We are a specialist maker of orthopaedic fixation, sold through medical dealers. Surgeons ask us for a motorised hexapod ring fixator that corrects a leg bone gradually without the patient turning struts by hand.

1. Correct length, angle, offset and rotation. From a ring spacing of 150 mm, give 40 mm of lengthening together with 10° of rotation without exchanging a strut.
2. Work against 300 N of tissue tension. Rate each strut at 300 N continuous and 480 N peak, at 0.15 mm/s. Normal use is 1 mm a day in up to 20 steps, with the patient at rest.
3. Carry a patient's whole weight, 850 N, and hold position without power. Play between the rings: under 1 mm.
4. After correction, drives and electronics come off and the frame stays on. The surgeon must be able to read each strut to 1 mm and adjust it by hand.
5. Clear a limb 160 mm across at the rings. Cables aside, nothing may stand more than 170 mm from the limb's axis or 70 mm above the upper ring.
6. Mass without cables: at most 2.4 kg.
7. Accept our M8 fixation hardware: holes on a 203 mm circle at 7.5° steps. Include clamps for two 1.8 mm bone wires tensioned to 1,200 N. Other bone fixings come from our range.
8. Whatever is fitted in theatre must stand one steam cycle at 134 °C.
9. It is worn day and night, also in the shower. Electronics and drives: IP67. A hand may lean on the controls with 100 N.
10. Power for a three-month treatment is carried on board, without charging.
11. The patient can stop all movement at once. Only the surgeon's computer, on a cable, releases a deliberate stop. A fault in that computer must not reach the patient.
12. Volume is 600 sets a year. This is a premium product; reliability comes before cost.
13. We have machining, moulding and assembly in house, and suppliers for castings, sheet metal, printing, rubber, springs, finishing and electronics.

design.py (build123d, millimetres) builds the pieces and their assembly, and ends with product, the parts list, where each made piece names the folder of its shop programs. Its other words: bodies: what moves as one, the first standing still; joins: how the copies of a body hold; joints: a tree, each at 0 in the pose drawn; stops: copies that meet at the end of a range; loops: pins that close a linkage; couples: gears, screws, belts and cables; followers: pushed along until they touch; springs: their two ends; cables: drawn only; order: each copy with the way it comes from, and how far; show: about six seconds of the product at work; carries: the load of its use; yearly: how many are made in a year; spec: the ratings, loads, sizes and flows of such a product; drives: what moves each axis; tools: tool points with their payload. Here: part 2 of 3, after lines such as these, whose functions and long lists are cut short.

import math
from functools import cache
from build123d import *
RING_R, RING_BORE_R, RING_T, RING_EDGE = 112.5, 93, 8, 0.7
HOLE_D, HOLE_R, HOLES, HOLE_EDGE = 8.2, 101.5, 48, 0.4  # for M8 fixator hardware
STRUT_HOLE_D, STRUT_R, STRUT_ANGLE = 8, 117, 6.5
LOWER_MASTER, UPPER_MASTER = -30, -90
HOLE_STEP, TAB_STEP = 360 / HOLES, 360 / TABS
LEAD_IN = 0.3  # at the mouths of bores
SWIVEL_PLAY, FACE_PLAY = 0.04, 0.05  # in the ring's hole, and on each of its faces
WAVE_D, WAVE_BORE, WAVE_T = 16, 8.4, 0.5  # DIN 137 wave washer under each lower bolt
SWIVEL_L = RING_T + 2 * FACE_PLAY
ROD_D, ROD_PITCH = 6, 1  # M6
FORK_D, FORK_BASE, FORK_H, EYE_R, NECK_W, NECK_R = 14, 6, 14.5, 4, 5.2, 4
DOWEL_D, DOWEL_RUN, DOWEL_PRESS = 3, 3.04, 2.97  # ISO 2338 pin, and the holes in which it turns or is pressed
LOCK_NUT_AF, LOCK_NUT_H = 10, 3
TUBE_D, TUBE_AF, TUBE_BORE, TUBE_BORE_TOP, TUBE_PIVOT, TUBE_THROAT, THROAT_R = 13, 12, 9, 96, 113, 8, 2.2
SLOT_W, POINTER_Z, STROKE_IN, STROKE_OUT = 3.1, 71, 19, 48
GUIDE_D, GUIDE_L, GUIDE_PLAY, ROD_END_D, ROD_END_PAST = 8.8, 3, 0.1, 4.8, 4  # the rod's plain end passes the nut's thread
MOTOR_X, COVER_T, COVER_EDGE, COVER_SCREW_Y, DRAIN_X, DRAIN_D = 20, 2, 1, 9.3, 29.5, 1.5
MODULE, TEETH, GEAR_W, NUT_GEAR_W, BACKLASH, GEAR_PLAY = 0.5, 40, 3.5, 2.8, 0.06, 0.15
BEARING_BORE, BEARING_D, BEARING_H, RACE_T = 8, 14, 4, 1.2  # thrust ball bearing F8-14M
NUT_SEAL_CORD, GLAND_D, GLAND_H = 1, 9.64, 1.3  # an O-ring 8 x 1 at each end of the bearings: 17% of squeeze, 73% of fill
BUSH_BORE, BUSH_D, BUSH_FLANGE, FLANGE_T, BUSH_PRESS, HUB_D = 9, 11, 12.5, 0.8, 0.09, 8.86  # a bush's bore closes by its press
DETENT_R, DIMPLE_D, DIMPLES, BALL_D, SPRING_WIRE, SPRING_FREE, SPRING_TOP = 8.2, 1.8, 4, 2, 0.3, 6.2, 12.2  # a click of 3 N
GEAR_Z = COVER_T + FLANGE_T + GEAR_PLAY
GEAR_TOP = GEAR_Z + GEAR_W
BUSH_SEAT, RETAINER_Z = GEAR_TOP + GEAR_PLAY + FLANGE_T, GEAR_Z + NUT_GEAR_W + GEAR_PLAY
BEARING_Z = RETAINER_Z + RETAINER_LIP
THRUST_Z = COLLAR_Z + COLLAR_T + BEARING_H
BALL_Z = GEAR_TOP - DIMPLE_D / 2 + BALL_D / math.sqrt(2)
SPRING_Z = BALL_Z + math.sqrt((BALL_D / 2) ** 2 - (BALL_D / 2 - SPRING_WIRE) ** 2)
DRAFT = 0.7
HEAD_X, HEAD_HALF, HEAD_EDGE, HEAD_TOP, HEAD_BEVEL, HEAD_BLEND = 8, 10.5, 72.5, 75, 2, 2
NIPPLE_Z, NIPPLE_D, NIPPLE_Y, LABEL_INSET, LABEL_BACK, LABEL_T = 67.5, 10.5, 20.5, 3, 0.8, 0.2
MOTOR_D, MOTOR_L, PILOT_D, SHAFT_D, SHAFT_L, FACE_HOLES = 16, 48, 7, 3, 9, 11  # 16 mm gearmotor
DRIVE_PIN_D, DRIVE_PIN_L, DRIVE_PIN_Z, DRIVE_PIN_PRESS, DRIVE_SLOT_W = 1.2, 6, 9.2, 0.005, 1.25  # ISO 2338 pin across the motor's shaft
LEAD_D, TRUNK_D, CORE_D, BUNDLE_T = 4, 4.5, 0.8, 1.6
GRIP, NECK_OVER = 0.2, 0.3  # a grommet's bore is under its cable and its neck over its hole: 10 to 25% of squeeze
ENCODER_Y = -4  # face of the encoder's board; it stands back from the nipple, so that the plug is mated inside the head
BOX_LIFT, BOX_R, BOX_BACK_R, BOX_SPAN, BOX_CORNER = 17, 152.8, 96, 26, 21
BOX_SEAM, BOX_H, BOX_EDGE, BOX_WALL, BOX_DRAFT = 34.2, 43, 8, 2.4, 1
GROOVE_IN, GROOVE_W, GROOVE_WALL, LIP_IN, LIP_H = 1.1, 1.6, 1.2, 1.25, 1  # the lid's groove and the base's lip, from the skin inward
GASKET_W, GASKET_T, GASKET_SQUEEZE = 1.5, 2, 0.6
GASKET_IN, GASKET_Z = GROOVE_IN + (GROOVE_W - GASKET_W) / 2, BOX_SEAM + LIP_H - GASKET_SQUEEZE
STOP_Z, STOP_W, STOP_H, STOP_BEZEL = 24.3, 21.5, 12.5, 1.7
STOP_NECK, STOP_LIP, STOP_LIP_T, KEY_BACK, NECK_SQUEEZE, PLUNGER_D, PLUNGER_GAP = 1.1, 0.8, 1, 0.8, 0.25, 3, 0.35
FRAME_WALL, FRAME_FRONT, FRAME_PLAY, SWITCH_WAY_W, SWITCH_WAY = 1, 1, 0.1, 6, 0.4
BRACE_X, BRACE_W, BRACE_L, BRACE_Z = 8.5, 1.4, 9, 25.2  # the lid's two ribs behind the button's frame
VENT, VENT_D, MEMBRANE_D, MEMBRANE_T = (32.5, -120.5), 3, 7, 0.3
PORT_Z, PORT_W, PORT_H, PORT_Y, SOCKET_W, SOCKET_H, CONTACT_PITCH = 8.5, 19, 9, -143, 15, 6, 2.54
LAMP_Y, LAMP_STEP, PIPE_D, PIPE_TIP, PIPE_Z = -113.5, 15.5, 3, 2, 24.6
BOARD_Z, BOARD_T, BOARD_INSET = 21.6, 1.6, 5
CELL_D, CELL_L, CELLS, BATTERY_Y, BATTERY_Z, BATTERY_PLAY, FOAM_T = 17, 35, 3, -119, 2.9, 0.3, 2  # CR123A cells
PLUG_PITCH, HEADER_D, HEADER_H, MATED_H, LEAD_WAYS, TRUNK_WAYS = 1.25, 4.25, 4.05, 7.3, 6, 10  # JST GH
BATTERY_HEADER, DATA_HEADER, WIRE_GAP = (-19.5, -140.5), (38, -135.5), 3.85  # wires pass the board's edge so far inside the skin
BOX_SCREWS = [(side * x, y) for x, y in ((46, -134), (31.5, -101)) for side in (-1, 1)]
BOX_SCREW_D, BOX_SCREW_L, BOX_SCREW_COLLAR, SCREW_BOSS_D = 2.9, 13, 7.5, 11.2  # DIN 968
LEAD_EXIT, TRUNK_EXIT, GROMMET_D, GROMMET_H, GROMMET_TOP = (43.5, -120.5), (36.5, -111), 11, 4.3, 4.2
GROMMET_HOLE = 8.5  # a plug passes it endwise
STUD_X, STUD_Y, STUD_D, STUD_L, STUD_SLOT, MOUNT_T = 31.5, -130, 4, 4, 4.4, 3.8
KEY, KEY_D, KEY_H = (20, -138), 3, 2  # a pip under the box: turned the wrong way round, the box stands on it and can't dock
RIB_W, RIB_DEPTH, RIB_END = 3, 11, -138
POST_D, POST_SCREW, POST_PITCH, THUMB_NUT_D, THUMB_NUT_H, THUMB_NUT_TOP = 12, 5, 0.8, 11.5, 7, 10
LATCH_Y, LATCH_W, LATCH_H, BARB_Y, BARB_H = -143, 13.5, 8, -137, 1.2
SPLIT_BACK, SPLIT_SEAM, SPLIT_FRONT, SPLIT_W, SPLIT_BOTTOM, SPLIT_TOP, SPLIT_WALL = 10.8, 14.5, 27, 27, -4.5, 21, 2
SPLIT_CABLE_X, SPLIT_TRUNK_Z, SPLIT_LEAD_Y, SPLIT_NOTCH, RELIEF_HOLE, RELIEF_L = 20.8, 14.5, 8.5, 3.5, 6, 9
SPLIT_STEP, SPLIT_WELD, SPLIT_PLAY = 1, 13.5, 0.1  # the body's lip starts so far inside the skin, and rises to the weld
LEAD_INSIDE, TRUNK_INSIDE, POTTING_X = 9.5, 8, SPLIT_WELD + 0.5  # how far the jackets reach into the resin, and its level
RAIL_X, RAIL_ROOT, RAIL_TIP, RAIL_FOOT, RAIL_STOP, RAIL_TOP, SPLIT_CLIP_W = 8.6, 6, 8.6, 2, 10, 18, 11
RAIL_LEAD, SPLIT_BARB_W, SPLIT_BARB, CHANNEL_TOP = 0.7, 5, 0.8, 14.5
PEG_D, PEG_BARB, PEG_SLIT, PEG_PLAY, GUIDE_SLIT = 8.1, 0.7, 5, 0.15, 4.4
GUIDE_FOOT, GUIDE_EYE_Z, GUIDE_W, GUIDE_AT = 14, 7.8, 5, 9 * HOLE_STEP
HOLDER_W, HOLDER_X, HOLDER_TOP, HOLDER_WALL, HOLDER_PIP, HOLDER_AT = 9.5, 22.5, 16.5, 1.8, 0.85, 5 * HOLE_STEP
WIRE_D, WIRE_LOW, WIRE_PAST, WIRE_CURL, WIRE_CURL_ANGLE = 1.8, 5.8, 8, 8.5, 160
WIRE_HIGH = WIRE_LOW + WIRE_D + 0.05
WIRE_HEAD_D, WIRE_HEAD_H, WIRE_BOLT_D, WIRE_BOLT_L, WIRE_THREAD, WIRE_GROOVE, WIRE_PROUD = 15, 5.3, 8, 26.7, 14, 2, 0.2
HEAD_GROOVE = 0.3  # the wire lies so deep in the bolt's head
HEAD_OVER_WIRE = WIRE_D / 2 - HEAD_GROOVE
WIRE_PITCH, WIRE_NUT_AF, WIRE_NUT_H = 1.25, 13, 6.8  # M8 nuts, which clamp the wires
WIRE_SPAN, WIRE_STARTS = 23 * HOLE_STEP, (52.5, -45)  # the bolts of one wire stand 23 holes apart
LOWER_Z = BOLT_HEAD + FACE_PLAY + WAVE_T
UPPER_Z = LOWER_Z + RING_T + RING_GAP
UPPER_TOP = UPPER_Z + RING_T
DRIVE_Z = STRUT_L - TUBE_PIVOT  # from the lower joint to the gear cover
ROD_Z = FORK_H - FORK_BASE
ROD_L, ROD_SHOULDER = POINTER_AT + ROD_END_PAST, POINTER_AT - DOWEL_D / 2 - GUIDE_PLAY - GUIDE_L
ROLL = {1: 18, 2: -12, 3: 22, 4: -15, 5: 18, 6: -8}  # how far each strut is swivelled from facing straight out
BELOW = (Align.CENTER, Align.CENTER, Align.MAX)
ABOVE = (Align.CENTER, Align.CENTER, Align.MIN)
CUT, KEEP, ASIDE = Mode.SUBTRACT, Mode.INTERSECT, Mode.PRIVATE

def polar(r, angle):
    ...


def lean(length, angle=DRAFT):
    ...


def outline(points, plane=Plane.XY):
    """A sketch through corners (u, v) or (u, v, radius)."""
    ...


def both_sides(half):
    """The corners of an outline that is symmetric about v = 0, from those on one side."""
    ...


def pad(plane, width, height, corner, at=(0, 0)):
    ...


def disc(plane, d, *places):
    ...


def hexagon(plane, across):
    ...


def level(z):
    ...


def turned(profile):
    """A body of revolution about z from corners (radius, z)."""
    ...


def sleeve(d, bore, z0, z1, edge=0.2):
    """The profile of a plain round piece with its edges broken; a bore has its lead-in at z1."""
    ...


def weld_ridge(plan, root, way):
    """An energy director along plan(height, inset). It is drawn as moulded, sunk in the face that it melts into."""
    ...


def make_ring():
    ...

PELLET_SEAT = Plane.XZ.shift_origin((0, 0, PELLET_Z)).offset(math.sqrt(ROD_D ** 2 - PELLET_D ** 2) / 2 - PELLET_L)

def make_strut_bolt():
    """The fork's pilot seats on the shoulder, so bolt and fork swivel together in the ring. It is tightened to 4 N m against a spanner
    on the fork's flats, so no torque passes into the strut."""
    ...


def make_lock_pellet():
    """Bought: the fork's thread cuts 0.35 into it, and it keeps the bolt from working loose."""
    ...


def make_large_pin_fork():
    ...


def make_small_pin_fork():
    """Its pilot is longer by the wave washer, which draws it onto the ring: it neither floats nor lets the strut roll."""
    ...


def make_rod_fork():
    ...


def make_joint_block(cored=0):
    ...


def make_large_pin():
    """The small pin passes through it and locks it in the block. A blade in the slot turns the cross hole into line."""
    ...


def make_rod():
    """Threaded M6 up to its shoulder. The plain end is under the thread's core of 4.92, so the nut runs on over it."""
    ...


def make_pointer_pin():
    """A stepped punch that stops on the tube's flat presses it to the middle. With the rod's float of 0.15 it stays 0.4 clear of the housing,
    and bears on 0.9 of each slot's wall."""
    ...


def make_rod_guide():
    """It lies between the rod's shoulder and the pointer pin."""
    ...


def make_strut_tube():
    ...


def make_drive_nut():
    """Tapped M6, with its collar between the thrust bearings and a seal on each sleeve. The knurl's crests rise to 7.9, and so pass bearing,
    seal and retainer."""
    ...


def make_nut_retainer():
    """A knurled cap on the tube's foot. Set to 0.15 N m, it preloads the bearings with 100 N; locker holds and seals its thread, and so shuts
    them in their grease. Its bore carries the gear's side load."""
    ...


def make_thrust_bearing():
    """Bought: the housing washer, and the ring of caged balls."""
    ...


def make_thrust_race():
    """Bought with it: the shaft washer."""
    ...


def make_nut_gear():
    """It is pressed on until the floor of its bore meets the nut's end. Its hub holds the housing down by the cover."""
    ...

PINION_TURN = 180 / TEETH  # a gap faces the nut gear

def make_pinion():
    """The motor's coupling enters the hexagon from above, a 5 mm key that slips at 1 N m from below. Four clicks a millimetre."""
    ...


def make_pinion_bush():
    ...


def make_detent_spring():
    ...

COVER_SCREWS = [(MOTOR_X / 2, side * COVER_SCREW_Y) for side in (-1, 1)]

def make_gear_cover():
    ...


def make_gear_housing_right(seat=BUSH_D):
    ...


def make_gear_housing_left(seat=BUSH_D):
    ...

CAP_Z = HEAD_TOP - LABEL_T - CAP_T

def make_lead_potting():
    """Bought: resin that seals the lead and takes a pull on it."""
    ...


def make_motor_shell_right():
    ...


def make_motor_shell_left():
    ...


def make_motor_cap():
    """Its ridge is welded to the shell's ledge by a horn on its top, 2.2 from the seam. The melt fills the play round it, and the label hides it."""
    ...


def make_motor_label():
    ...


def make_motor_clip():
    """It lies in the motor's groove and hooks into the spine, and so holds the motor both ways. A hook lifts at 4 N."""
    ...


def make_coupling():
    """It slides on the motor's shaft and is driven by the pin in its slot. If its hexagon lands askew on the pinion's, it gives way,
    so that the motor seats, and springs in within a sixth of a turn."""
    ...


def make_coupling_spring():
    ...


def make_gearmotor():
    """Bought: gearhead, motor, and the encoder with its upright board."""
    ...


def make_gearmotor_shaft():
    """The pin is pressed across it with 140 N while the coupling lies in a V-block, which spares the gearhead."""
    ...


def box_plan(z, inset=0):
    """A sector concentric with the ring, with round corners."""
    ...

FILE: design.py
def box_half(inset, height):
    """Base (height below 0) or lid as one solid from the seam on, so far inside the skin."""
    with BuildPart() as half:
        extrude(box_plan(BOX_SEAM, inset), abs(height) - inset, taper=BOX_DRAFT)
        fillet(half.edges().group_by(Axis.Z)[-1], BOX_EDGE - inset)
        if height < 0:
            mirror(about=level(BOX_SEAM), mode=Mode.REPLACE)
    return half.part


def box_band(z, outer, inner):
    """The strip between two depths under the skin."""
    return box_plan(z, outer) - box_plan(z, inner)


def front(y):
    """A plane that faces the front, with x and z as they are; its normal is -y."""
    return Plane.XZ.offset(-y)


def wall_layer(outer, inner):
    """The front wall between two depths under its skin."""
    r = lambda depth, z: BOX_R - depth - lean(BOX_SEAM - z, BOX_DRAFT)
    layer = turned([(r(outer, 0), 0), (r(outer, BOX_SEAM), BOX_SEAM), (r(inner, BOX_SEAM), BOX_SEAM), (r(inner, 0), 0)])
    return layer & (Pos(0, -BOX_R, 0) * Box(3 * STOP_W, BOX_R / 2, 3 * BOX_H))


def stop_patch(inset, outer, inner):
    with BuildPart() as patch:
        extrude(pad(front(PORT_Y), STOP_W - 2 * inset, STOP_H - 2 * inset, max(3 - inset, 0.8), (0, STOP_Z)), 15)
        add(wall_layer(outer, inner), mode=KEEP)
    return patch.part


def socket_face(y, play=0):
    with BuildSketch(front(y)) as face:
        with Locations((0, PORT_Z)):
            SlotOverall(SOCKET_W + play, SOCKET_H + play)
    return face.sketch


EXITS = [(side * x, y) for x, y in (LEAD_EXIT, TRUNK_EXIT) for side in (-1, 1)]
STUDS = [(side * STUD_X, STUD_Y) for side in (-1, 1)]
SCREW_SEAT, BOARD_HOLE = BOARD_Z - 2.4, 3.2
BATTERY_W = CELLS * CELL_D + 0.6


@cache
def base_windows():
    """What the front of the base gives up to stop button and socket."""
    with BuildPart() as windows:
        add(stop_patch(0, -1, 1))
        add(stop_patch(STOP_BEZEL, -1, BOX_WALL + 0.5))
        extrude(pad(front(PORT_Y - 11), PORT_W + 0.4, PORT_H + 0.4, 2.4, (0, PORT_Z)), -11, taper=1.5)
        extrude(socket_face(PORT_Y, 0.1), -2.6)
    return windows.part


@cache
def base_underside():
    """Screw wells, grommet holes, vent, insert holes and the latch's pocket."""
    with BuildPart() as holes:
        r, seal, through = BOX_SCREW_COLLAR / 2, 2.46, BOARD_HOLE / 2
        well = turned([(0, 0), (r + 0.4, 0), (r + 0.2, SCREW_SEAT), (seal, SCREW_SEAT), (seal, SCREW_SEAT + 0.62), (through, SCREW_SEAT + 0.62),
                       (through, BOARD_Z), (0, BOARD_Z)])
        with Locations(*BOX_SCREWS):
            add(well)
        extrude(disc(Plane.XY, GROMMET_HOLE, *EXITS), BOX_WALL)
        extrude(disc(Plane.XY, VENT_D, VENT), BOX_WALL)
        extrude(disc(Plane.XY, 4, *STUDS), 5.5)
        extrude(pad(Plane.XY, LATCH_W - 3, 4.6, 0.5, (0, BARB_Y - 2)), BARB_H + 0.1)
    return holes.part


@cache
def base_room():
    with BuildPart() as room:
        add(box_half(BOX_WALL, -BOX_SEAM))
        extrude(disc(level(1), SCREW_BOSS_D, *BOX_SCREWS), BOARD_Z - 1, taper=0.8, mode=CUT)
        extrude(disc(level(1), 8, *STUDS), 6, taper=1, mode=CUT)
        extrude(pad(level(1), PORT_W + 4.6, 14, 1, (0, PORT_Y - 4.8)), PORT_Z + PORT_H / 2 + 1.2, taper=1, mode=CUT)
        for side in (-1, 1):  # ribs round the battery
            extrude(pad(level(1), 1.6, 12, 0.3, (side * (BATTERY_W / 2 + BATTERY_PLAY + 0.8), BATTERY_Y - 0.5)), 12.5, taper=0.6, mode=CUT)
            extrude(pad(level(1), 5, 1.5, 0.3, (side * CELL_D, BATTERY_Y - CELL_L / 2 - BATTERY_PLAY - 0.75)), 6.3, taper=0.6, mode=CUT)
            extrude(pad(level(1), 1.5, 7, 0.3, (side * CELL_D, BATTERY_Y + CELL_L / 2 + BATTERY_PLAY + 3.5)), 11, taper=0.6, mode=CUT)
            extrude(pad(level(1), 1.5, CELL_L + 2, 0.3, (side * CELL_D, BATTERY_Y)), BATTERY_Z - 1, taper=0.6, mode=CUT)
    return room.part


def make_box_base():
    with BuildPart() as base:
        add(box_half(0, -BOX_SEAM))
        chamfer(base.edges().group_by(Axis.Z)[-1], 0.2)
        add(base_room(), mode=CUT)
        extrude(box_band(BOX_SEAM, LIP_IN, BOX_WALL), LIP_H, dir=(0, 0, 1))
        chamfer(base.edges().group_by(Axis.Z)[-1], 0.15)
        add(base_windows(), mode=CUT)
        add(base_underside(), mode=CUT)
        extrude(disc(Plane.XY, KEY_D, KEY), -KEY_H, taper=3)
    return base.part


LAMPS = [(k * LAMP_STEP, LAMP_Y) for k in (-1, 0, 1)]
PIPE_SHOULDER = BOX_H - 1.5
FRAME_BACK_R = BOX_R - BOARD_INSET + FRAME_PLAY


def brace(x):
    """A rib that stands behind the button's frame above the board; the bevel at its tip pushes the frame home as the lid closes."""
    face, wall = -math.sqrt((FRAME_BACK_R - FRAME_PLAY) ** 2 - (BRACE_X + BRACE_W / 2) ** 2), BOX_WALL + 1 - BOX_R
    root, frame_top = BOX_H - 1.5, STOP_Z + STOP_H / 2
    side_view = [(face + 0.6, BRACE_Z), (face + 2.5, BRACE_Z), (face + BRACE_L, root), (face + 2, root), (wall, BOX_H - 3.5), (wall + 0.1, BOX_SEAM),
                 (face - 0.05, frame_top), (face, BRACE_Z + 0.8)]
    with BuildPart() as rib:
        extrude(pad(level(root), BRACE_W, 3 * BRACE_L, 0.3, (x, face)), BRACE_Z - root, taper=0.55)
        extrude(outline(side_view, Plane.YZ.offset(x)), BRACE_W, both=True, mode=KEEP)
    return rib.part


def make_box_lid():
    """Its rim holds the gasket in a groove with two walls, and lands on the base's rim when the gasket is squeezed by 30%."""
    ceiling, board_top = BOX_H - BOX_WALL, BOARD_Z + BOARD_T
    with BuildPart() as lid:
        add(box_half(0, BOX_H - BOX_SEAM))
        within = extrude(box_plan(BOX_SEAM, GROOVE_IN + GROOVE_W + GROOVE_WALL), BOX_H - BOX_SEAM, taper=BOX_DRAFT, mode=ASIDE)
        add(box_half(BOX_WALL, BOX_H - BOX_SEAM) & within, mode=CUT)
        extrude(box_band(BOX_SEAM, GROOVE_IN, GROOVE_IN + GROOVE_W), GASKET_Z + GASKET_T - BOX_SEAM, dir=(0, 0, 1), mode=CUT)
        for side in (-1, 1):
            add(brace(side * BRACE_X))
        bosses = extrude(disc(level(BOX_H), 6.4, *BOX_SCREWS), board_top - BOX_H, taper=0.6, mode=ASIDE)
        add(bosses & (box_half(1, BOX_H - BOX_SEAM) + extrude(box_plan(BOX_SEAM, 1), -20, mode=ASIDE)))
        extrude(disc(level(board_top), 2.45, *BOX_SCREWS), 16.5, taper=0.55, mode=CUT)
        extrude(disc(level(ceiling), PIPE_D + 2.6, *LAMPS), -3, taper=1)
        extrude(disc(level(ceiling - 3), PIPE_D + 0.1, *LAMPS), PIPE_SHOULDER - ceiling + 3, mode=CUT)
        extrude(disc(level(BOX_H), PIPE_TIP + 0.1, *LAMPS), -BOX_WALL, mode=CUT)
    return lid.part


def make_box_gasket():
    """Its adhesive back keeps it in the groove while the lid is turned over."""
    with BuildPart() as gasket:
        extrude(box_band(0, GASKET_IN, GASKET_IN + GASKET_W), GASKET_T, dir=(0, 0, 1))
    return gasket.part


SWITCH_Y = BOARD_INSET - BOX_R - 0.2  # tip of the stop switch


def make_stop_button():
    """Bezel and lip grip the wall like a grommet; the key hangs in a thin web."""
    with BuildPart() as button:
        add(stop_patch(0.05, -0.2, 1))
        add(stop_patch(STOP_BEZEL + 0.02, 0.5, BOX_WALL + 0.5))
        add(stop_patch(STOP_BEZEL - STOP_LIP, BOX_WALL, BOX_WALL + STOP_LIP_T))
        add(stop_patch(STOP_BEZEL + STOP_NECK, KEY_BACK, BOX_WALL + 2), mode=CUT)
        add(stop_patch(STOP_BEZEL - 0.2, -1, 0.3) - stop_patch(STOP_BEZEL + 0.5, -2, 1), mode=CUT)
        extrude(disc(front(SWITCH_Y - PLUNGER_GAP), PLUNGER_D, (0, STOP_Z)), BOX_R + SWITCH_Y - PLUNGER_GAP - KEY_BACK / 2)
    return button.part


def make_button_frame():
    """Pushed into the button until its flange meets the lip, it squeezes the neck against the window. The board's edge and the lid's braces
    then stand 0.1 behind it, below and above the thumb, so a press can't drive it out."""
    inset, top = STOP_BEZEL + STOP_NECK - NECK_SQUEEZE, STOP_Z + STOP_H / 2 - STOP_BEZEL + STOP_LIP
    with BuildPart() as frame:
        add(stop_patch(inset, FRAME_FRONT, BOARD_INSET))
        chamfer(frame.faces().sort_by(Axis.Y)[0].edges(), LEAD_IN)
        add(stop_patch(STOP_BEZEL - STOP_LIP, BOX_WALL + STOP_LIP_T, BOARD_INSET))
        add(turned([(0, 0), (FRAME_BACK_R, 0), (FRAME_BACK_R, top - 1), (FRAME_BACK_R + 0.8, top + 1), (0, top + 1)]), mode=CUT)  # with the board's lead-in
        extrude(pad(front(PORT_Y), STOP_W - 2 * (inset + FRAME_WALL), STOP_H - 2 * (inset + FRAME_WALL), 0.4, (0, STOP_Z)), 15, mode=CUT)
        extrude(pad(front(-FRAME_BACK_R - SWITCH_WAY), SWITCH_WAY_W, STOP_H, 0.4, (0, STOP_Z + STOP_H / 2)), -1, mode=CUT)  # the switch's way down
    return frame.part


def make_vent_membrane():
    """Bought: it keeps water out, and lets the buzzer's sound and the cells' gas pass."""
    with BuildPart() as membrane:
        Cylinder(MEMBRANE_D / 2, MEMBRANE_T, align=ABOVE)
    return membrane.part


def make_cable_tie(cable):
    """Bought: drawn tight behind the grommet, it takes a pull on the cable."""
    with BuildPart() as tie:
        Cylinder(cable / 2 + 1, 2.5, align=ABOVE)
        extrude(pad(Plane.XY, 4.5, 4, 0.5, (0, -cable / 2 - 2)), 4)
        Hole(cable / 2)
    return tie.part


def make_light_pipe():
    return turned([(0, PIPE_Z), (PIPE_D / 2, PIPE_Z), (PIPE_D / 2, PIPE_SHOULDER), (PIPE_TIP / 2, PIPE_SHOULDER), (PIPE_TIP / 2, BOX_H), (0, BOX_H)])


def grommet(cable):
    bore, hole, neck = (cable - GRIP) / 2, GROMMET_HOLE / 2, (GROMMET_HOLE + NECK_OVER) / 2
    return turned([(bore, -GROMMET_H), (4.4, -GROMMET_H, 0.8), (GROMMET_D / 2, -0.8), (GROMMET_D / 2, 0), (neck, 0), (neck, BOX_WALL),
                   (hole + 0.8, BOX_WALL), (hole - 0.3, GROMMET_TOP), (bore, GROMMET_TOP)])


def make_lead_grommet():
    return grommet(LEAD_D)


def make_trunk_grommet():
    return grommet(TRUNK_D)


def make_main_board():
    with BuildPart() as board:
        extrude(box_plan(0, BOARD_INSET), BOARD_T)
        extrude(disc(Plane.XY, BOARD_HOLE, *BOX_SCREWS), BOARD_T, mode=CUT)
    return board.part


def make_battery():
    """Bought: three cells in a sleeve."""
    with BuildPart() as battery:
        with BuildSketch(Plane.XZ):
            with Locations((0, (CELL_D + 0.4) / 2)):
                SlotOverall(BATTERY_W, CELL_D + 0.4)
        extrude(amount=CELL_L / 2, both=True)
        fillet(battery.edges().filter_by(lambda edge: abs(edge.center().Y) > 1), 1)
    return battery.part


FOAM_W, FOAM_L = 36, 24


def make_battery_pad():
    with BuildPart() as foam:
        extrude(pad(Plane.XY, FOAM_W, FOAM_L, 3), FOAM_T)
    return foam.part


CONTACT_PLACES = [Pos((k - 1.5) * CONTACT_PITCH, PORT_Y + 3.5, PORT_Z) * Rot(X=90) for k in range(4)]


def make_data_socket():
    """Bought: a sealed magnetic socket."""
    with BuildPart() as socket:
        extrude(socket_face(PORT_Y - 0.3), -3.5)
        extrude(pad(front(PORT_Y), SOCKET_W + 1.6, SOCKET_H + 1.2, 2.6, (0, PORT_Z)), 0.6)
        with Locations(*CONTACT_PLACES):
            add(make_socket_contact(), mode=CUT)
    return socket.part


def make_socket_contact():
    return turned([(0, 0), (0.4, 0), (0.4, 1), (0.95, 1), (0.95, 2), (0.65, 2), (0.65, 4.4, 0.3), (0, 4.4)])


POSTS = [polar(HOLE_R, UPPER_MASTER + side * HOLE_STEP) for side in (-1, 1)]
MOUNT_TOP, POST_SEAT, POST_HEAD = -0.05, -5.3, 8.5
LUG_W, LUG_H, LUG_Y, TONGUE_ROOT, TONGUE_T = 5, 4.5, -88.5, -115, 1.8
MOUNT_HALF, MOUNT_NOSE, MOUNT_FRONT, MOUNT_BACK = 29, 16.5, -141, POSTS[0][1] + 5


def post_hole():
    r, head, end = POST_SCREW / 2 + 0.1, POST_HEAD / 2 + 0.2, -BOX_LIFT - 2
    return turned([(0, MOUNT_TOP), (head + 0.1, MOUNT_TOP), (head, POST_SEAT), (r + 0.2, POST_SEAT), (r, end), (0, end)])


def make_box_mount():
    """The box's studs slide into its two slots until the latch rises into the box's pocket. A hand of 100 N on the box puts 20 MPa in the ribs."""
    post_y, under = POSTS[0][1], MOUNT_TOP - MOUNT_T
    half = [(0, MOUNT_BACK), (21, MOUNT_BACK, 3), (MOUNT_HALF, post_y - 5, 3), (MOUNT_HALF, STUD_Y + 4.5, 1), (STUD_X + 5.5, STUD_Y + 4.5, 2),
            (STUD_X + 5.5, STUD_Y - 4, 1), (MOUNT_NOSE, STUD_Y - 4, 1), (MOUNT_NOSE, MOUNT_FRONT, 2), (LATCH_W / 2 + 1.5, MOUNT_FRONT, 1),
            (LATCH_W / 2 + 1.5, TONGUE_ROOT), (0, TONGUE_ROOT)]
    with BuildPart() as mount:
        extrude(outline(half[1:-1] + [(-p[0], *p[1:]) for p in half[-2:0:-1]], level(MOUNT_TOP)), -MOUNT_T, taper=1)
        for x, y in STUDS:
            extrude(pad(level(MOUNT_TOP), STUD_SLOT, 12, STUD_D / 2, (x, y - 6 + STUD_D / 2 + 0.1)), -MOUNT_T, taper=-DRAFT, mode=CUT)
        for x, y in POSTS:
            r = POST_D / 2
            post = turned([(0, MOUNT_TOP), (r + 1, MOUNT_TOP), (r + 0.9, under), (r - 0.1, under - 2.5), (r - 0.3, -BOX_LIFT), (HOLE_D / 2 - 0.1, -BOX_LIFT),
                           (HOLE_D / 2 - 0.1, -BOX_LIFT - 1.6), (HOLE_D / 2 - 0.5, -BOX_LIFT - 2), (0, -BOX_LIFT - 2)])
            add(post.moved(Pos(x, y)))
            extrude(outline([(x - LUG_W / 2, y), (x + LUG_W / 2, y), (x + LUG_W / 2, LUG_Y), (x - LUG_W / 2, LUG_Y)], level(MOUNT_TOP)),
                    -BOX_LIFT - MOUNT_TOP, taper=DRAFT)
            extrude(outline([(y + r + 1.1, 0), (y + r + 1.3, LUG_H - BOX_LIFT), (LUG_Y + 1, LUG_H - BOX_LIFT), (LUG_Y + 1, 0)], Plane.YZ.offset(x)),
                    LUG_W, both=True, mode=CUT)
            rib = extrude(pad(level(under), RIB_W, y - RIB_END, 0.5, (x, (y + RIB_END) / 2)), -RIB_DEPTH, taper=1, mode=ASIDE)
            slope = [(y, MOUNT_TOP), (y, -RIB_DEPTH), (y - r, -RIB_DEPTH), (RIB_END, under - 0.5), (RIB_END - 1, MOUNT_TOP)]
            add(rib & extrude(outline(slope, Plane.YZ.offset(x)), RIB_W, both=True, mode=ASIDE))
        # Latch: tongue, barb and ribbed thumb piece. The barb stands right on the tongue, so a pull on the box can't lever it out
        tongue, bottom = MOUNT_TOP - TONGUE_T, -LATCH_H - 0.6
        extrude(pad(level(MOUNT_TOP), LATCH_W, TONGUE_ROOT + 1 - LATCH_Y, 0.5, (0, (LATCH_Y + TONGUE_ROOT + 1) / 2)), -TONGUE_T)
        extrude(outline([(BARB_Y, MOUNT_TOP), (BARB_Y - 0.02, BARB_H), (BARB_Y - 0.6, BARB_H), (BARB_Y - 4.2, MOUNT_TOP)], Plane.YZ), LATCH_W / 2 - 2, both=True)
        extrude(outline([(-LATCH_W / 2, MOUNT_TOP), (-LATCH_W / 2, bottom, 2), (LATCH_W / 2, bottom, 2), (LATCH_W / 2, MOUNT_TOP)], front(LATCH_Y + 1.8)), 2)
        extrude(outline([(LATCH_Y + 1.8, tongue), (LATCH_Y + 1.6, bottom - 0.4), (LATCH_Y + 1.9, bottom - 0.4), (LATCH_Y + 1.9, tongue)], Plane.YZ),
                LATCH_W / 2, both=True, mode=CUT)
        for k in range(3):
            extrude(pad(front(LATCH_Y - 0.2), LATCH_W - 4, 0.9, 0.4, (0, -2.8 - 1.8 * k)), 0.3)
        with Locations(*POSTS):
            add(post_hole(), mode=CUT)
    return mount.part


THUMB_NUT_OUTSIDE = [(THUMB_NUT_D / 2 - 0.3, 0), (THUMB_NUT_D / 2, 0.3), (THUMB_NUT_D / 2, THUMB_NUT_H - 0.5), (THUMB_NUT_D / 2 - 0.5, THUMB_NUT_H),
                     (4, THUMB_NUT_H), (4, THUMB_NUT_TOP - 0.4), (3.6, THUMB_NUT_TOP)]


def make_thumb_nut():
    """Knurled, tapped M5."""
    return turned(THUMB_NUT_OUTSIDE + [(POST_SCREW / 2, THUMB_NUT_TOP), (POST_SCREW / 2, 0)])


# ---------------------------------------------------------------- cable fittings

def across(x):
    """A plane square to x."""
    return Plane.YZ.offset(x)


def splitter_plan(x, inset=0):
    return pad(across(x), SPLIT_W - 2 * inset, SPLIT_TOP - SPLIT_BOTTOM - 2 * inset, max(3.5 - inset, 0.8), (0, (SPLIT_TOP + SPLIT_BOTTOM) / 2))


SPLIT_FLOOR = SPLIT_BOTTOM + SPLIT_NOTCH  # roof of the corner notches
NOTCH_L, NOTCH_Y = 9.6, SPLIT_LEAD_Y - 4.2
SPLIT_BOARD_X, SPLIT_BOARD_T, SPLIT_BOARD_W, SPLIT_BOARD_H, SPLIT_BOARD_Z = 15.6, 1, 22.4, 17, 9.7
SOLDER_ROW, FILTERS, FILTER_SIZE = 5.5, (-7.5, 0, 7.5), (2.6, 1.2, 1)  # the board's rows of joints, and its three capacitors
SEAT_W, SEAT_LAP, SEAT_Z = 1.2, 1.2, 8  # four ribs carry and locate the board
SPLIT_BOARD = Plane((SPLIT_BOARD_X, 0, SPLIT_BOARD_Z), (0, 1, 0), (1, 0, 0))


def splitter_room():
    wall = SPLIT_WALL
    with BuildPart() as room:
        extrude(splitter_plan(SPLIT_SEAM, wall), SPLIT_FRONT - SPLIT_SEAM - wall, taper=DRAFT)
        for side in (-1, 1):
            corner = [(side * (NOTCH_Y - wall), SPLIT_BOTTOM - 2), (side * (NOTCH_Y - wall), SPLIT_FLOOR + wall),
                      (side * SPLIT_W, SPLIT_FLOOR + wall), (side * SPLIT_W, SPLIT_BOTTOM - 2)]
            extrude(outline(corner, across(SPLIT_FRONT)), SPLIT_SEAM - SPLIT_FRONT, taper=DRAFT, mode=CUT)
            floor, long = across(SPLIT_FRONT), SPLIT_BOARD_H / 2
            for rib in (pad(floor, long, SEAT_W, 0.3, (side * (SPLIT_BOARD_W / 2 - SEAT_LAP + long / 2), SEAT_Z)),
                        pad(floor, SEAT_W, long, 0.3, (0, SPLIT_BOARD_Z + side * (SPLIT_BOARD_H / 2 - SEAT_LAP + long / 2)))):
                extrude(rib, SPLIT_BOARD_X - SPLIT_FRONT, taper=0.55, mode=CUT)
        extrude(pad(SPLIT_BOARD, SPLIT_BOARD_W + 0.3, SPLIT_BOARD_H + 0.3, 1), SPLIT_BOARD_T)
        extrude(splitter_plan(SPLIT_SEAM, wall), SPLIT_WELD - SPLIT_SEAM)
    return room.part


def trunk_flange(y, play=0):
    h, w = 4.1 + play, 4.7 + play
    return outline([(SPLIT_CABLE_X - w, SPLIT_TRUNK_Z - h, h - 0.1), (SPLIT_CABLE_X + w - 0.5, SPLIT_TRUNK_Z - h),
                    (SPLIT_CABLE_X + w - 0.5, SPLIT_TRUNK_Z + h), (SPLIT_CABLE_X - w, SPLIT_TRUNK_Z + h, h - 0.1)], front(y))


FLANGE_Y = SPLIT_W / 2 - 0.8


def splitter_outlets(reach=SPLIT_NOTCH + 1):
    with BuildPart() as outlets:
        for s in (-1, 1):
            extrude(pad(level(SPLIT_FLOOR), NOTCH_L + 0.1, 14, 1, (SPLIT_CABLE_X, s * (NOTCH_Y + 6.95))), -reach, taper=-1)
            extrude(disc(level(SPLIT_FLOOR), RELIEF_HOLE, (SPLIT_CABLE_X, s * SPLIT_LEAD_Y)), SPLIT_WALL + 0.2)
    return outlets.part


def splitter_inlet(side, reach=2):
    with BuildPart() as inlet:
        extrude(trunk_flange(side * FLANGE_Y, 0.05), reach, dir=(0, side, 0))
        extrude(disc(front(side * FLANGE_Y), RELIEF_HOLE, (SPLIT_CABLE_X, SPLIT_TRUNK_Z)), SPLIT_WALL - 0.4, dir=(0, -side, 0))
    return inlet.part


def splitter_body(side):
    """The trunk enters toward +y (side 1) or -y; two leads leave by the lower corners."""
    with BuildPart() as body:
        extrude(splitter_plan(SPLIT_SEAM), SPLIT_FRONT - SPLIT_SEAM, taper=DRAFT)
        fillet(body.edges().group_by(Axis.X)[-1], 1.5)
        extrude(splitter_plan(SPLIT_SEAM, SPLIT_STEP), SPLIT_WELD - SPLIT_SEAM)
        add(splitter_room(), mode=CUT)
        add(splitter_outlets(), mode=CUT)
        add(splitter_inlet(side), mode=CUT)
    return body.part


def make_splitter_body_right():
    return splitter_body(1)


def make_splitter_body_left():
    return splitter_body(-1)


def dovetail(z, play):
    return outline(both_sides([(RAIL_X - 0.6, RAIL_ROOT / 2 + play), (RAIL_X, RAIL_ROOT / 2 + play),
                               (SPLIT_BACK - 0.25 + play, RAIL_TIP / 2 + play)]), level(z))


def cover_groove():
    """The dovetail, and above it a channel in which the clip's barb runs free until the dovetail has taken hold."""
    with BuildPart() as groove:
        extrude(dovetail(0, 0.25), RAIL_STOP, taper=0.55)
        extrude(pad(Plane.XY, 2 * SPLIT_BARB + 0.6, SPLIT_BARB_W + 1, 0.5, (RAIL_X, 0)), CHANNEL_TOP, taper=0.55)
    return groove.part


def make_splitter_cover():
    """Its rim locates it round the body's lip, and hides the melt. Its ridge is welded to that lip by a horn on its back, 2.7 from the seam."""
    rim = SPLIT_SEAM - SPLIT_PLAY
    with BuildPart() as cover:
        extrude(splitter_plan(rim), SPLIT_BACK - rim, taper=DRAFT)
        fillet(cover.edges().group_by(Axis.X)[0], 1.5)
        chamfer(cover.edges().group_by(Axis.X)[-1], 0.25)
        extrude(splitter_plan(rim, SPLIT_STEP - SPLIT_PLAY), SPLIT_WELD - rim, mode=CUT)
        add(weld_ridge(lambda x, inset: splitter_plan(x, (SPLIT_STEP + SPLIT_WALL) / 2 + inset), SPLIT_WELD, 1))
        extrude(pad(across(SPLIT_BACK), RAIL_TIP + 4.4, RAIL_TOP - 0.3, 0.5, (0, (RAIL_TOP + 0.3) / 2)), RAIL_X - SPLIT_BACK)
        add(cover_groove(), mode=CUT)
    return cover.part


def make_splitter_board():
    with BuildPart() as board:
        extrude(pad(Plane.XY, SPLIT_BOARD_W, SPLIT_BOARD_H, 1), SPLIT_BOARD_T)
    return board.part


def relief(cable, neck):
    """Cone below z = 0, and above it a neck with a barb behind the wall."""
    bore, hole, r = (cable - GRIP) / 2, RELIEF_HOLE / 2, (RELIEF_HOLE + NECK_OVER) / 2
    return turned([(bore, -RELIEF_L), (cable / 2 + 0.6, -RELIEF_L), (3.3, 0), (r, 0), (r, neck), (hole + 0.5, neck), (hole - 0.2, neck + 1.2),
                   (bore, neck + 1.2)])


def make_lead_relief():
    with BuildPart() as piece:
        inner, outer = NOTCH_Y - SPLIT_LEAD_Y, SPLIT_W / 2 - SPLIT_LEAD_Y - 0.1
        extrude(outline([(inner, 0.1), (outer, 0.1, 3), (outer, SPLIT_NOTCH), (inner, SPLIT_NOTCH)], Plane.YZ), NOTCH_L / 2, both=True)
        extrude(pad(Plane.XY, NOTCH_L, 14, 1, (0, inner + 7)), SPLIT_NOTCH, mode=KEEP)
        add(relief(LEAD_D, SPLIT_NOTCH + SPLIT_WALL))
        with Locations((0, SPLIT_W / 2 - SPLIT_WALL - SPLIT_LEAD_Y - 0.1, SPLIT_NOTCH + SPLIT_WALL)):  # the barb is flat toward the side wall
            Box(NOTCH_L, RELIEF_HOLE, RELIEF_HOLE, align=(Align.CENTER, Align.MIN, Align.MIN), mode=CUT)
        Hole((LEAD_D - GRIP) / 2)
    return piece.part


def make_trunk_relief():
    with BuildPart() as piece:
        add(relief(TRUNK_D, SPLIT_WALL + 0.2))
        extrude(Pos(-SPLIT_CABLE_X, -SPLIT_TRUNK_Z) * (Rot(X=-90) * trunk_flange(0)), 0.8)
        Hole((TRUNK_D - GRIP) / 2)
    return piece.part


LEAD_OUTLETS = [Pos(SPLIT_CABLE_X, k * SPLIT_LEAD_Y, SPLIT_BOTTOM) * Rot(Z=90 - 90 * k) for k in (-1, 1)]


def trunk_inlet(side):
    return Pos(SPLIT_CABLE_X, side * (FLANGE_Y + 0.8), SPLIT_TRUNK_Z) * Rot(X=90 * side)


def splitter_potting(side):
    """Bought: resin that fills the body round the three cables' ends, and stands 1.6 over the board, whose joints are clipped to 1."""
    with BuildPart() as resin:
        add(splitter_room())
        split(bisect_by=across(POTTING_X))
        for place, piece, d, inside in [(trunk_inlet(side), make_trunk_relief(), TRUNK_D, TRUNK_INSIDE),
                                        *[(outlet, make_lead_relief(), LEAD_D, LEAD_INSIDE) for outlet in LEAD_OUTLETS]]:
            add(place * piece, mode=CUT)
            extrude(disc(Plane(place), d), inside, mode=CUT)
        add(SPLIT_BOARD.location * make_splitter_board(), mode=CUT)
        with Locations(*[SPLIT_BOARD.location * Pos(x, 0, SPLIT_BOARD_T) for x in FILTERS]):
            Box(*FILTER_SIZE, align=ABOVE, mode=CUT)
    return resin.part


def make_splitter_potting_right():
    return splitter_potting(1)


def make_splitter_potting_left():
    return splitter_potting(-1)


def peg(slit):
    """A split peg with barbs for a fixing hole; its legs spring along x, and a thumb pushes it in with 20 N."""
    r, catch, end = PEG_D / 2, -RING_T - PEG_PLAY, -RING_T - 3.2
    with BuildPart() as body:
        add(turned([(0, 0.5), (r, 0.5), (r, catch), (r + PEG_BARB, catch), (r + PEG_BARB, catch - 0.4), (r - 0.3, end), (0, end)]))
        Box(3 * r, 4.6, 3 * RING_T, mode=KEEP)
        extrude(pad(Plane.XZ, slit, 2 * RING_T, 0.8, (0, -RING_T)), r, both=True, mode=CUT)
    return body.part

def make_splitter_clip():
    """The splitter slides down the dovetail; the barb on the lever closes over it."""
    back, barb, catch, top = RAIL_X - 0.15, RAIL_X + SPLIT_BARB, RAIL_TOP + 0.25, SPLIT_TOP + 0.5
    side_view = [(-7.5, 0), (back, 0), (back, top, 0.8), (-0.5, top, 1), (-0.5, top - 2.6, 1), (back - 1.7, top - 2.6, 1.2), (back - 1.7, 3.2, 3.5),
                 (-7.5, 3.2, 1.5)]
    with BuildPart() as clip:
        extrude(outline(side_view, Plane.XZ), SPLIT_CLIP_W / 2, both=True, taper=DRAFT)
        extrude(outline([(back - 0.5, catch), (barb, catch), (barb, catch + 0.4), (back - 0.5, top - 0.3)], Plane.XZ), SPLIT_BARB_W / 2, both=True)
        lead = RAIL_STOP - 1.5 * RAIL_LEAD
        rail = extrude(dovetail(0, 0), lead, mode=ASIDE) + loft([dovetail(lead, 0), dovetail(RAIL_STOP, -RAIL_LEAD)], ruled=True, mode=ASIDE)
        drafted = [(RAIL_X - 1, RAIL_FOOT), (SPLIT_BACK - 0.25, RAIL_FOOT), (SPLIT_BACK - 0.25, RAIL_STOP), (RAIL_X - 1, RAIL_STOP)]
        add(rail & extrude(outline(drafted, Plane.XZ), RAIL_TIP, both=True, taper=DRAFT, mode=ASIDE))
        for k in range(4):
            extrude(disc(Plane.XZ, 0.9, (1.2 + 1.6 * k, top - 0.2)), 2.9, both=True)  # thumb ribs
        add(peg(PEG_SLIT))
    return clip.part


def make_cable_guide():
    """A hairpin: it is slipped over the cable between its legs, and then pushed into the ring."""
    eye, wall = TRUNK_D / 2 + 0.15, 2
    with BuildSketch(Plane.XZ) as arch:
        with Locations((0, GUIDE_EYE_Z)):
            Circle(eye + wall)
            Rectangle(2 * (eye + wall), GUIDE_EYE_Z - 1, align=(Align.CENTER, Align.MAX))
    with BuildPart() as guide:
        extrude(arch.sketch, GUIDE_W / 2, both=True)
        fillet([edge for edge in guide.edges() if edge.center().Z > 2 and abs(edge.center().Y) > 1], 0.8)
        foot = [(-GUIDE_FOOT, 0), (GUIDE_FOOT, 0), (GUIDE_FOOT, 2.1), (-GUIDE_FOOT, 2.1)]
        add(turned(sleeve(GUIDE_FOOT, 0, -0.5, 2.2, 0.5)) & extrude(outline(foot, Plane.XZ), GUIDE_FOOT, both=True, taper=DRAFT, mode=ASIDE))
        add(peg(GUIDE_SLIT))
        extrude(disc(Plane.XZ, 2 * eye, (0, GUIDE_EYE_Z)), GUIDE_W, both=True, mode=CUT)
        near, far = GUIDE_SLIT / 2, GUIDE_SLIT / 2 + lean(GUIDE_FOOT)
        extrude(outline(both_sides([(-near, 0), (-far, GUIDE_FOOT), (far, GUIDE_FOOT), (near, 0)]), level(-1)), GUIDE_EYE_Z + 1, mode=CUT)
    return guide.part


def make_slack_holder():
    """Its jaws snap over the ring at a fixing hole; spare cable is wound through the two hooks."""
    w, x, mid, edge = HOLDER_WALL, HOLDER_X, -RING_T / 2, RING_R - HOLE_R + 0.1
    reach, jaw = HOLDER_TOP - mid, RING_T / 2 + 0.05
    half = [(x - 2.5, 0), (x - 2.5, 1.5, 1), (x, 3.5, 1.5), (x, reach, 1.5), (x - 10.5, reach, 1.5), (x - 10.5, reach - 4.5),
            (x - 10.5 + w, reach - 4.5), (x - 10.5 + w, reach - w), (x - w, reach - w, 0.5), (x - w, 4.6, 0.5), (x - 2.5 - w, 2.6),
            (x - 2.5 - w, 1.2), (edge + w, 1.2), (edge + w, jaw + w, 1.5), (-5, jaw + w), (-5, jaw + 0.8), (-4, jaw), (edge, jaw), (edge, 0)]
    with BuildPart() as holder:
        extrude(outline([(p[0], p[1] + mid, *p[2:]) for p in both_sides(half) if p[1]], Plane.XZ), HOLDER_W / 2, taper=DRAFT)
        fillet(holder.edges().group_by(Axis.Y)[0], 0.45)
        mirror(about=Plane.XZ)
        for side in (-1, 1):
            r = PEG_D / 2
            pip = [(-r, jaw + 0.5), (r + 1, jaw + 0.5), (r + 1, jaw - HOLDER_PIP), (0, jaw - HOLDER_PIP), (-r, jaw)]  # its ramp leads it over the ring's edge
            ramp = extrude(outline([(u, mid + side * v) for u, v in pip], Plane.XZ), 2.8, both=True, mode=ASIDE)
            add(ramp & turned(sleeve(PEG_D, 0, -HOLDER_TOP, HOLDER_TOP)))
    return holder.part


# ---------------------------------------------------------------- bone wires

WIRE_HALF = HOLE_R * math.sin(math.radians(WIRE_SPAN / 2)) + WIRE_PAST
WIRE_TAIL = 3


def make_bone_wire():
    """Bought straight and pointed. The surgeon drills it through the bone, clamps it under tension, cuts it and curls its ends."""
    with BuildPart() as wire:
        with BuildLine() as path:
            straight = Line((-WIRE_HALF, 0), (WIRE_HALF, 0))
            for end, way in ((1, 1), (0, -1)):
                curl = JernArc(straight @ end, (way, 0), WIRE_CURL, -way * WIRE_CURL_ANGLE)
                Line(curl @ 1, curl @ 1 + (curl % 1) * WIRE_TAIL)
        sweep(disc(Plane(path.wire() @ 0, z_dir=path.wire() % 0), WIRE_D), path.wire())
    return wire.part


WIRE_BOLT_PROFILE = [(0, -WIRE_BOLT_L), (WIRE_BOLT_D / 2 - 1, -WIRE_BOLT_L), (WIRE_BOLT_D / 2, 1 - WIRE_BOLT_L), (WIRE_BOLT_D / 2, 0), (WIRE_HEAD_D / 2, 0),
                     (WIRE_HEAD_D / 2, WIRE_HEAD_H - 0.5), (WIRE_HEAD_D / 2 - 0.5, WIRE_HEAD_H), (0, WIRE_HEAD_H)]


WIRE_HOLE_Z = HEAD_GROOVE - WIRE_GROOVE / 2


def make_wire_bolt():
    """The wire passes through a hole on the axis, which also grooves the head. 10 N m on the nut put 180 MPa in the 34 mm2 beside it,
    and hold 2.5 kN in the wire."""
    with BuildPart() as bolt:
        add(turned(WIRE_BOLT_PROFILE))
        extrude(disc(Plane.YZ, WIRE_GROOVE, (0, WIRE_HOLE_Z)), WIRE_HEAD_D, both=True, mode=CUT)
    return bolt.part


def seat_profile(wire_z):
    return sleeve(WIRE_HEAD_D, HOLE_D, 0, wire_z + HEAD_OVER_WIRE - WIRE_PROUD)


def wire_seat(wire_z):
    """The wire stands proud of its groove, so that the bolt's head clamps it."""
    with BuildPart() as seat:
        add(turned(seat_profile(wire_z)))
        with BuildSketch(Plane.YZ):
            with Locations((0, wire_z - WIRE_D / 2 + WIRE_GROOVE)):
                Rectangle(WIRE_GROOVE, 2 * WIRE_GROOVE)
        extrude(amount=WIRE_HEAD_D, both=True, mode=CUT)
    return seat.part


def make_wire_seat_low():
    return wire_seat(WIRE_LOW)


def make_wire_seat_high():
    return wire_seat(WIRE_HIGH)


# ---------------------------------------------------------------- standard parts

def make_dowel(d, length):
    return turned(sleeve(d, 0, 0, length, d / 10))


def make_wave_washer():
    return turned([(WAVE_BORE / 2, 0), (WAVE_D / 2, 0), (WAVE_D / 2, WAVE_T), (WAVE_BORE / 2, WAVE_T)])


def make_countersunk_screw(d, length, head):
    with BuildPart() as screw:
        add(turned([(0, -length), (0.4 * d, -length), (d / 2, 0.1 * d - length), (d / 2, (d - head) / 2), (head / 2, 0), (0, 0)]))
        extrude(hexagon(Plane.XY, 0.6 * d), -0.44 * d, mode=CUT)
    return screw.part


def make_collar_screw(d, length, collar, height):
    with BuildPart() as screw:
        add(turned([(0, -length), (0.1 * d, -length), (d / 2, 0.8 * d - length), (d / 2, 0), (collar / 2, 0), (collar / 2, 0.6), (d, 0.7),
                    (d, height, height / 2), (0, height)]))
        with Locations((0, 0, height)):
            for turn in (0, 90):
                Box(d, 0.2 * d, 0.5 * height, rotation=(0, 0, turn), align=BELOW, mode=CUT)
    return screw.part


def make_cap_screw(d, length, head):
    with BuildPart() as screw:
        add(turned([(0, -length), (0.38 * d, -length), (d / 2, 0.12 * d - length), (d / 2, 0), (head / 2, 0), (head / 2, 0.9 * d),
                    (head / 2 - 0.08 * d, d), (0, d)]))
        extrude(hexagon(level(d), 0.8 * d), -0.55 * d, mode=CUT)
    return screw.part


def make_docking_stud():
    with BuildPart() as stud:
        add(turned([(0, -4), (1.5, -4), (1.5, 0), (STUD_D / 2, 0), (STUD_D / 2, STUD_L), (3.5, STUD_L), (3.5, STUD_L + 1.5, 0.4), (0, STUD_L + 1.5)]))
        extrude(hexagon(level(STUD_L + 1.5), 2), -1.4, mode=CUT)
    return stud.part


def make_nut(d, across_flats, height):
    r, corner = across_flats / 2, across_flats / math.sqrt(3)
    with BuildPart() as nut:
        extrude(hexagon(Plane.XY, across_flats), height)
        add(turned([(d / 2, 0), (r, 0), (corner + 0.1, 0.7), (corner + 0.1, height - 0.7), (r, height), (d / 2, height)]), mode=KEEP)
    return nut.part


def make_insert():
    return turned([(1.5, 0), (2, 0), (2, -4), (1.5, -4)])


def make_o_ring(bore, cord):
    with BuildPart() as ring:
        Torus((bore + cord) / 2, cord / 2)
    return ring.part


def plug_room(ways, play):
    """A plug's section; the rib at one corner keys it."""
    w, d = ((ways - 1) * PLUG_PITCH + 2.5) / 2 + play, 1.2 + play
    return outline([(-w, -d), (w, -d), (w, d + 0.4), (w - 0.8 - 2 * play, d + 0.4), (w - 0.8 - 2 * play, d), (-w, d)], level(MATED_H - 5.7))


def make_header(ways):
    with BuildPart() as header:
        Box((ways - 1) * PLUG_PITCH + 4.5, HEADER_D, HEADER_H, align=ABOVE)
        extrude(plug_room(ways, 0.03), HEADER_H, mode=CUT)
        extrude(pad(front(-1), 2.2, 1.3, 0.1, (0, 2.6)), HEADER_D, mode=CUT)  # the latch's window
    return header.part


def make_plug(ways):
    with BuildPart() as plug:
        extrude(plug_room(ways, 0), 5.7)
        extrude(outline([(-1.2, 2.1), (-1.6, 3), (-1.6, 3.2), (-1.2, 3.2)], Plane.YZ), 1, both=True)  # latch
    return plug.part


def make_detent_ball():
    with BuildPart() as ball:
        Sphere(BALL_D / 2)
    return ball.part


# ---------------------------------------------------------------- where things stand

UP = Vector(0, 0, 1)
STRUTS = range(1, 7)


class Strut:
    """Struts count from the box; odd and even ones lean opposite ways."""

    def __init__(self, n):
        self.side = -1 if n % 2 else 1
        tab = UPPER_MASTER + (n - 1) // 2 * TAB_STEP
        self.foot = Vector(*polar(STRUT_R, tab + self.side * (TAB_STEP / 2 - STRUT_ANGLE)), LOWER_Z + RING_T + FACE_PLAY)
        self.top = Vector(*polar(STRUT_R, tab + self.side * STRUT_ANGLE), UPPER_Z - FACE_PLAY)
        self.low, self.high = self.foot + UP * FORK_H, self.top - UP * FORK_H
        self.along = (self.high - self.low).normalized()
        outward = Vector(self.low.X + self.high.X, self.low.Y + self.high.Y).normalized()
        self.out = outward.rotate(Axis((0, 0, 0), self.along), ROLL[n])
        self.lean = self.along.cross(self.out)  # the pins through the strut's own ears
        self.tilt = self.lean.cross(UP).normalized()  # the pins through the ring forks
        block = self.tilt.cross(self.lean)
        block *= math.copysign(1, block.Z)
        self.tilted, self.leaning = UP.get_signed_angle(block, self.tilt), block.get_signed_angle(self.along, self.lean)
        self.rod = Plane(self.low, self.out, self.along).location
        self.drive = self.rod * Pos(0, 0, DRIVE_Z)
        self.motor = self.drive * Pos(MOTOR_X, 0, 0)
        self.lower_block = Plane(self.low, self.lean, self.lean.cross(self.tilt)).location
        self.upper_block = Plane(self.high, self.tilt, self.tilt.cross(self.lean)).location
        self.lower_pin = self.lower_block * Rot(Y=-math.copysign(90, self.lean.Z))  # the large pins' slots face down and inward
        self.upper_pin = self.upper_block * Rot(Y=-math.copysign(90, self.tilt.dot(self.out)))


def at(place, *point):
    return list((place * Pos(*point)).position)


def way(place, *direction):
    return list((place * Pos(*direction)).position - place.position)


def motor_header(side):
    return Pos(0, side * ENCODER_Y, NIPPLE_Z) * Rot(X=-90 * side)


def on_ring(radius, angle):
    return Rot(Z=angle) * Pos(radius, 0, UPPER_TOP)


S = {n: Strut(n) for n in STRUTS}
LEGS = list(S.values())
BOX = Pos(0, 0, UPPER_TOP + BOX_LIFT)
SIDES = (-1, 1)  # toward struts 6 and 5, toward struts 3 and 4
SPLITTERS = [on_ring(STRUT_R, UPPER_MASTER + side * TAB_STEP) for side in SIDES]
GUIDES = [on_ring(HOLE_R, UPPER_MASTER + side * GUIDE_AT) for side in SIDES]
HOLDERS = [on_ring(HOLE_R, UPPER_MASTER + side * HOLDER_AT) for side in SIDES]
HEADERS = [BOX * Pos(x, y, BOARD_Z + BOARD_T) * Rot(Z=90 * ((x, y) == DATA_HEADER)) for x, y in EXITS + [BATTERY_HEADER, DATA_HEADER]]
WIRE_SEATS = [[Pos(*polar(HOLE_R, start + k * WIRE_SPAN), UPPER_TOP) * Rot(Z=start + WIRE_SPAN / 2 + 90) for k in (0, 1)] for start in WIRE_STARTS]
WIRES = [a * Pos(WIRE_HALF - WIRE_PAST, 0, z) for (a, _), z in zip(WIRE_SEATS, (WIRE_HIGH, WIRE_LOW))]
WIRE_BOLTS = [seat * Pos(0, 0, z + HEAD_OVER_WIRE) for pair, z in zip(WIRE_SEATS, (WIRE_HIGH, WIRE_LOW)) for seat in pair]
FLIP = Rot(X=180)
RELIEFS = [place * outlet for place in SPLITTERS for outlet in LEAD_OUTLETS]
TRUNK_RELIEFS = [place * trunk_inlet(-side) for place, side in zip(SPLITTERS, SIDES)]
BEARINGS = [Pos(0, 0, BEARING_Z), Pos(0, 0, THRUST_Z) * FLIP]
NUT_SEALS = [Pos(0, 0, BEARING_Z - GLAND_H / 2), Pos(0, 0, THRUST_Z + GLAND_H / 2)]
BOLTS = [Plane(s.foot - UP * (SWIVEL_L + WAVE_T), s.tilt, UP).location for s in LEGS] + [Plane(s.top + UP * SWIVEL_L, s.tilt, -UP).location for s in LEGS]
LABELS = [s.motor * Pos(0, 0, HEAD_TOP - LABEL_T) for s in LEGS]

if __name__ == "__main__":
    ring, bolt, large_fork, small_fork, rod_fork = make_ring(), make_strut_bolt(), make_large_pin_fork(), make_small_pin_fork(), make_rod_fork()
    block, large_pin, long_dowel, short_dowel = make_joint_block(), make_large_pin(), make_dowel(DOWEL_D, FORK_D), make_dowel(DOWEL_D, TUBE_AF)
    lock_nut, rod, guide, tube = make_nut(ROD_D, LOCK_NUT_AF, LOCK_NUT_H), make_rod(), make_rod_guide(), make_strut_tube()
    nut, retainer, gear, pinion = make_drive_nut(), make_nut_retainer(), make_nut_gear(), make_pinion()
    bearing, race, wave_washer = make_thrust_bearing(), make_thrust_race(), make_wave_washer()
    pellet, pointer, nut_seal = make_lock_pellet(), make_pointer_pin(), make_o_ring(BEARING_BORE, NUT_SEAL_CORD)
    bush, ball, spring, cover = make_pinion_bush(), make_detent_ball(), make_detent_spring(), make_gear_cover()
    left_housing, right_housing = make_gear_housing_left(), make_gear_housing_right()
    cover_screw, motor_screw = make_countersunk_screw(2.5, 10, 5), make_countersunk_screw(2, 6, 4.48)
    drive_pin, coupling_spring, potting = make_dowel(DRIVE_PIN_D, DRIVE_PIN_L), make_coupling_spring(), make_lead_potting()
    left_shell, right_shell, cap, label, clip = make_motor_shell_left(), make_motor_shell_right(), make_motor_cap(), make_motor_label(), make_motor_clip()
    motor, shaft, coupling, seal = make_gearmotor(), make_gearmotor_shaft(), make_coupling(), make_o_ring(SHAFT_D, 1)
    wire, wire_bolt, wire_nut, high_seat, low_seat = make_bone_wire(), make_wire_bolt(), make_nut(WIRE_BOLT_D, WIRE_NUT_AF, WIRE_NUT_H), make_wire_seat_high(), make_wire_seat_low()
    pipe, lead_grommet, trunk_grommet, contact = make_light_pipe(), make_lead_grommet(), make_trunk_grommet(), make_socket_contact()
    box_screw, screw_seal = make_collar_screw(BOX_SCREW_D, BOX_SCREW_L, BOX_SCREW_COLLAR, 2.4), make_o_ring(BOX_SCREW_D, 0.8)
    insert, stud, post_screw, thumb_nut = make_insert(), make_docking_stud(), make_cap_screw(POST_SCREW, 30, POST_HEAD), make_thumb_nut()
    split_cover, split_board, split_clip = make_splitter_cover(), make_splitter_board(), make_splitter_clip()
    lead_relief, trunk_relief, cable_guide, slack_holder = make_lead_relief(), make_trunk_relief(), make_cable_guide(), make_slack_holder()
    lead_tie, trunk_tie = make_cable_tie(LEAD_D), make_cable_tie(TRUNK_D)
    lead_header, trunk_header, lead_plug, trunk_plug = make_header(LEAD_WAYS), make_header(TRUNK_WAYS), make_plug(LEAD_WAYS), make_plug(TRUNK_WAYS)
    assembly = Compound(children=[
        Pos(0, 0, LOWER_Z) * Rot(Z=LOWER_MASTER) * ring,  # Ring-1
        Pos(0, 0, UPPER_Z) * Rot(Z=UPPER_MASTER) * ring,  # Ring-2
        *[place * bolt for place in BOLTS],  # Strut bolt
        *[place * PELLET_SEAT.location * pellet for place in BOLTS],  # Lock pellet
        *[Pos(s.foot.X, s.foot.Y, LOWER_Z - WAVE_T) * wave_washer for s in LEGS],  # Wave washer
        *[Plane(s.foot, s.tilt, UP).location * small_fork for s in LEGS],  # Small pin fork
        *[Plane(s.low + s.along * FORK_H, s.lean, -s.along).location * rod_fork for s in LEGS],  # Rod fork
        *[Plane(s.top, s.tilt, -UP).location * large_fork for s in LEGS],  # Large pin fork
        *[s.lower_block * block for s in LEGS],  # Joint block
        *[s.upper_block * block for s in LEGS],  # Joint block
        *[s.lower_pin * large_pin for s in LEGS],  # Large pin
        *[s.upper_pin * large_pin for s in LEGS],  # Large pin
        *[s.lower_block * Rot(X=90) * Pos(0, 0, -FORK_D / 2) * long_dowel for s in LEGS],  # Fork pin
        *[s.upper_block * Rot(X=90) * Pos(0, 0, -TUBE_AF / 2) * short_dowel for s in LEGS],  # Tube pin
        *[s.drive * Pos(0, 0, POINTER_Z) * Rot(X=90) * pointer for s in LEGS],  # Pointer pin
        *[s.rod * Pos(0, 0, FORK_H) * lock_nut for s in LEGS],  # Lock nut
        *[s.rod * Pos(0, 0, ROD_Z) * rod for s in LEGS],  # Rod
        *[s.rod * Pos(0, 0, ROD_Z + ROD_SHOULDER + GUIDE_L) * FLIP * guide for s in LEGS],  # Rod guide
        *[s.drive * Rot(Z=90 - 90 * s.side) * tube for s in LEGS],  # Strut tube
        *[s.drive * nut for s in LEGS],  # Drive nut
        *[s.drive * Pos(0, 0, RETAINER_Z) * retainer for s in LEGS],  # Nut retainer
        *[s.drive * place * bearing for place in BEARINGS for s in LEGS],  # Thrust bearing
        *[s.drive * place * race for place in BEARINGS for s in LEGS],  # Thrust race
        *[s.drive * place * nut_seal for place in NUT_SEALS for s in LEGS],  # Nut seal
        *[s.drive * Pos(0, 0, GEAR_Z) * gear for s in LEGS],  # Nut gear
        *[s.motor * Pos(0, 0, GEAR_Z) * Rot(Z=PINION_TURN) * pinion for s in LEGS],  # Pinion
        *[s.motor * Pos(0, 0, GEAR_TOP + GEAR_PLAY) * bush for s in LEGS],  # Pinion bush
        *[s.motor * Pos(0, 0, COVER_T + FLANGE_T) * FLIP * bush for s in LEGS],  # Pinion bush
        *[s.motor * Pos(DETENT_R, 0, BALL_Z) * ball for s in LEGS],  # Detent ball
        *[s.motor * Pos(DETENT_R, 0, SPRING_Z) * spring for s in LEGS],  # Detent spring
        *[s.drive * left_housing for s in LEGS[0::2]],  # Gear housing left
        *[s.drive * right_housing for s in LEGS[1::2]],  # Gear housing right
        *[s.drive * cover for s in LEGS],  # Gear cover
        *[s.drive * Pos(x, y) * FLIP * cover_screw for x, y in COVER_SCREWS for s in LEGS],  # Cover screw
        *[s.motor * left_shell for s in LEGS[0::2]],  # Motor shell left
        *[s.motor * right_shell for s in LEGS[1::2]],  # Motor shell right
        *[s.motor * Pos(0, 0, CAP_Z) * cap for s in LEGS],  # Motor cap
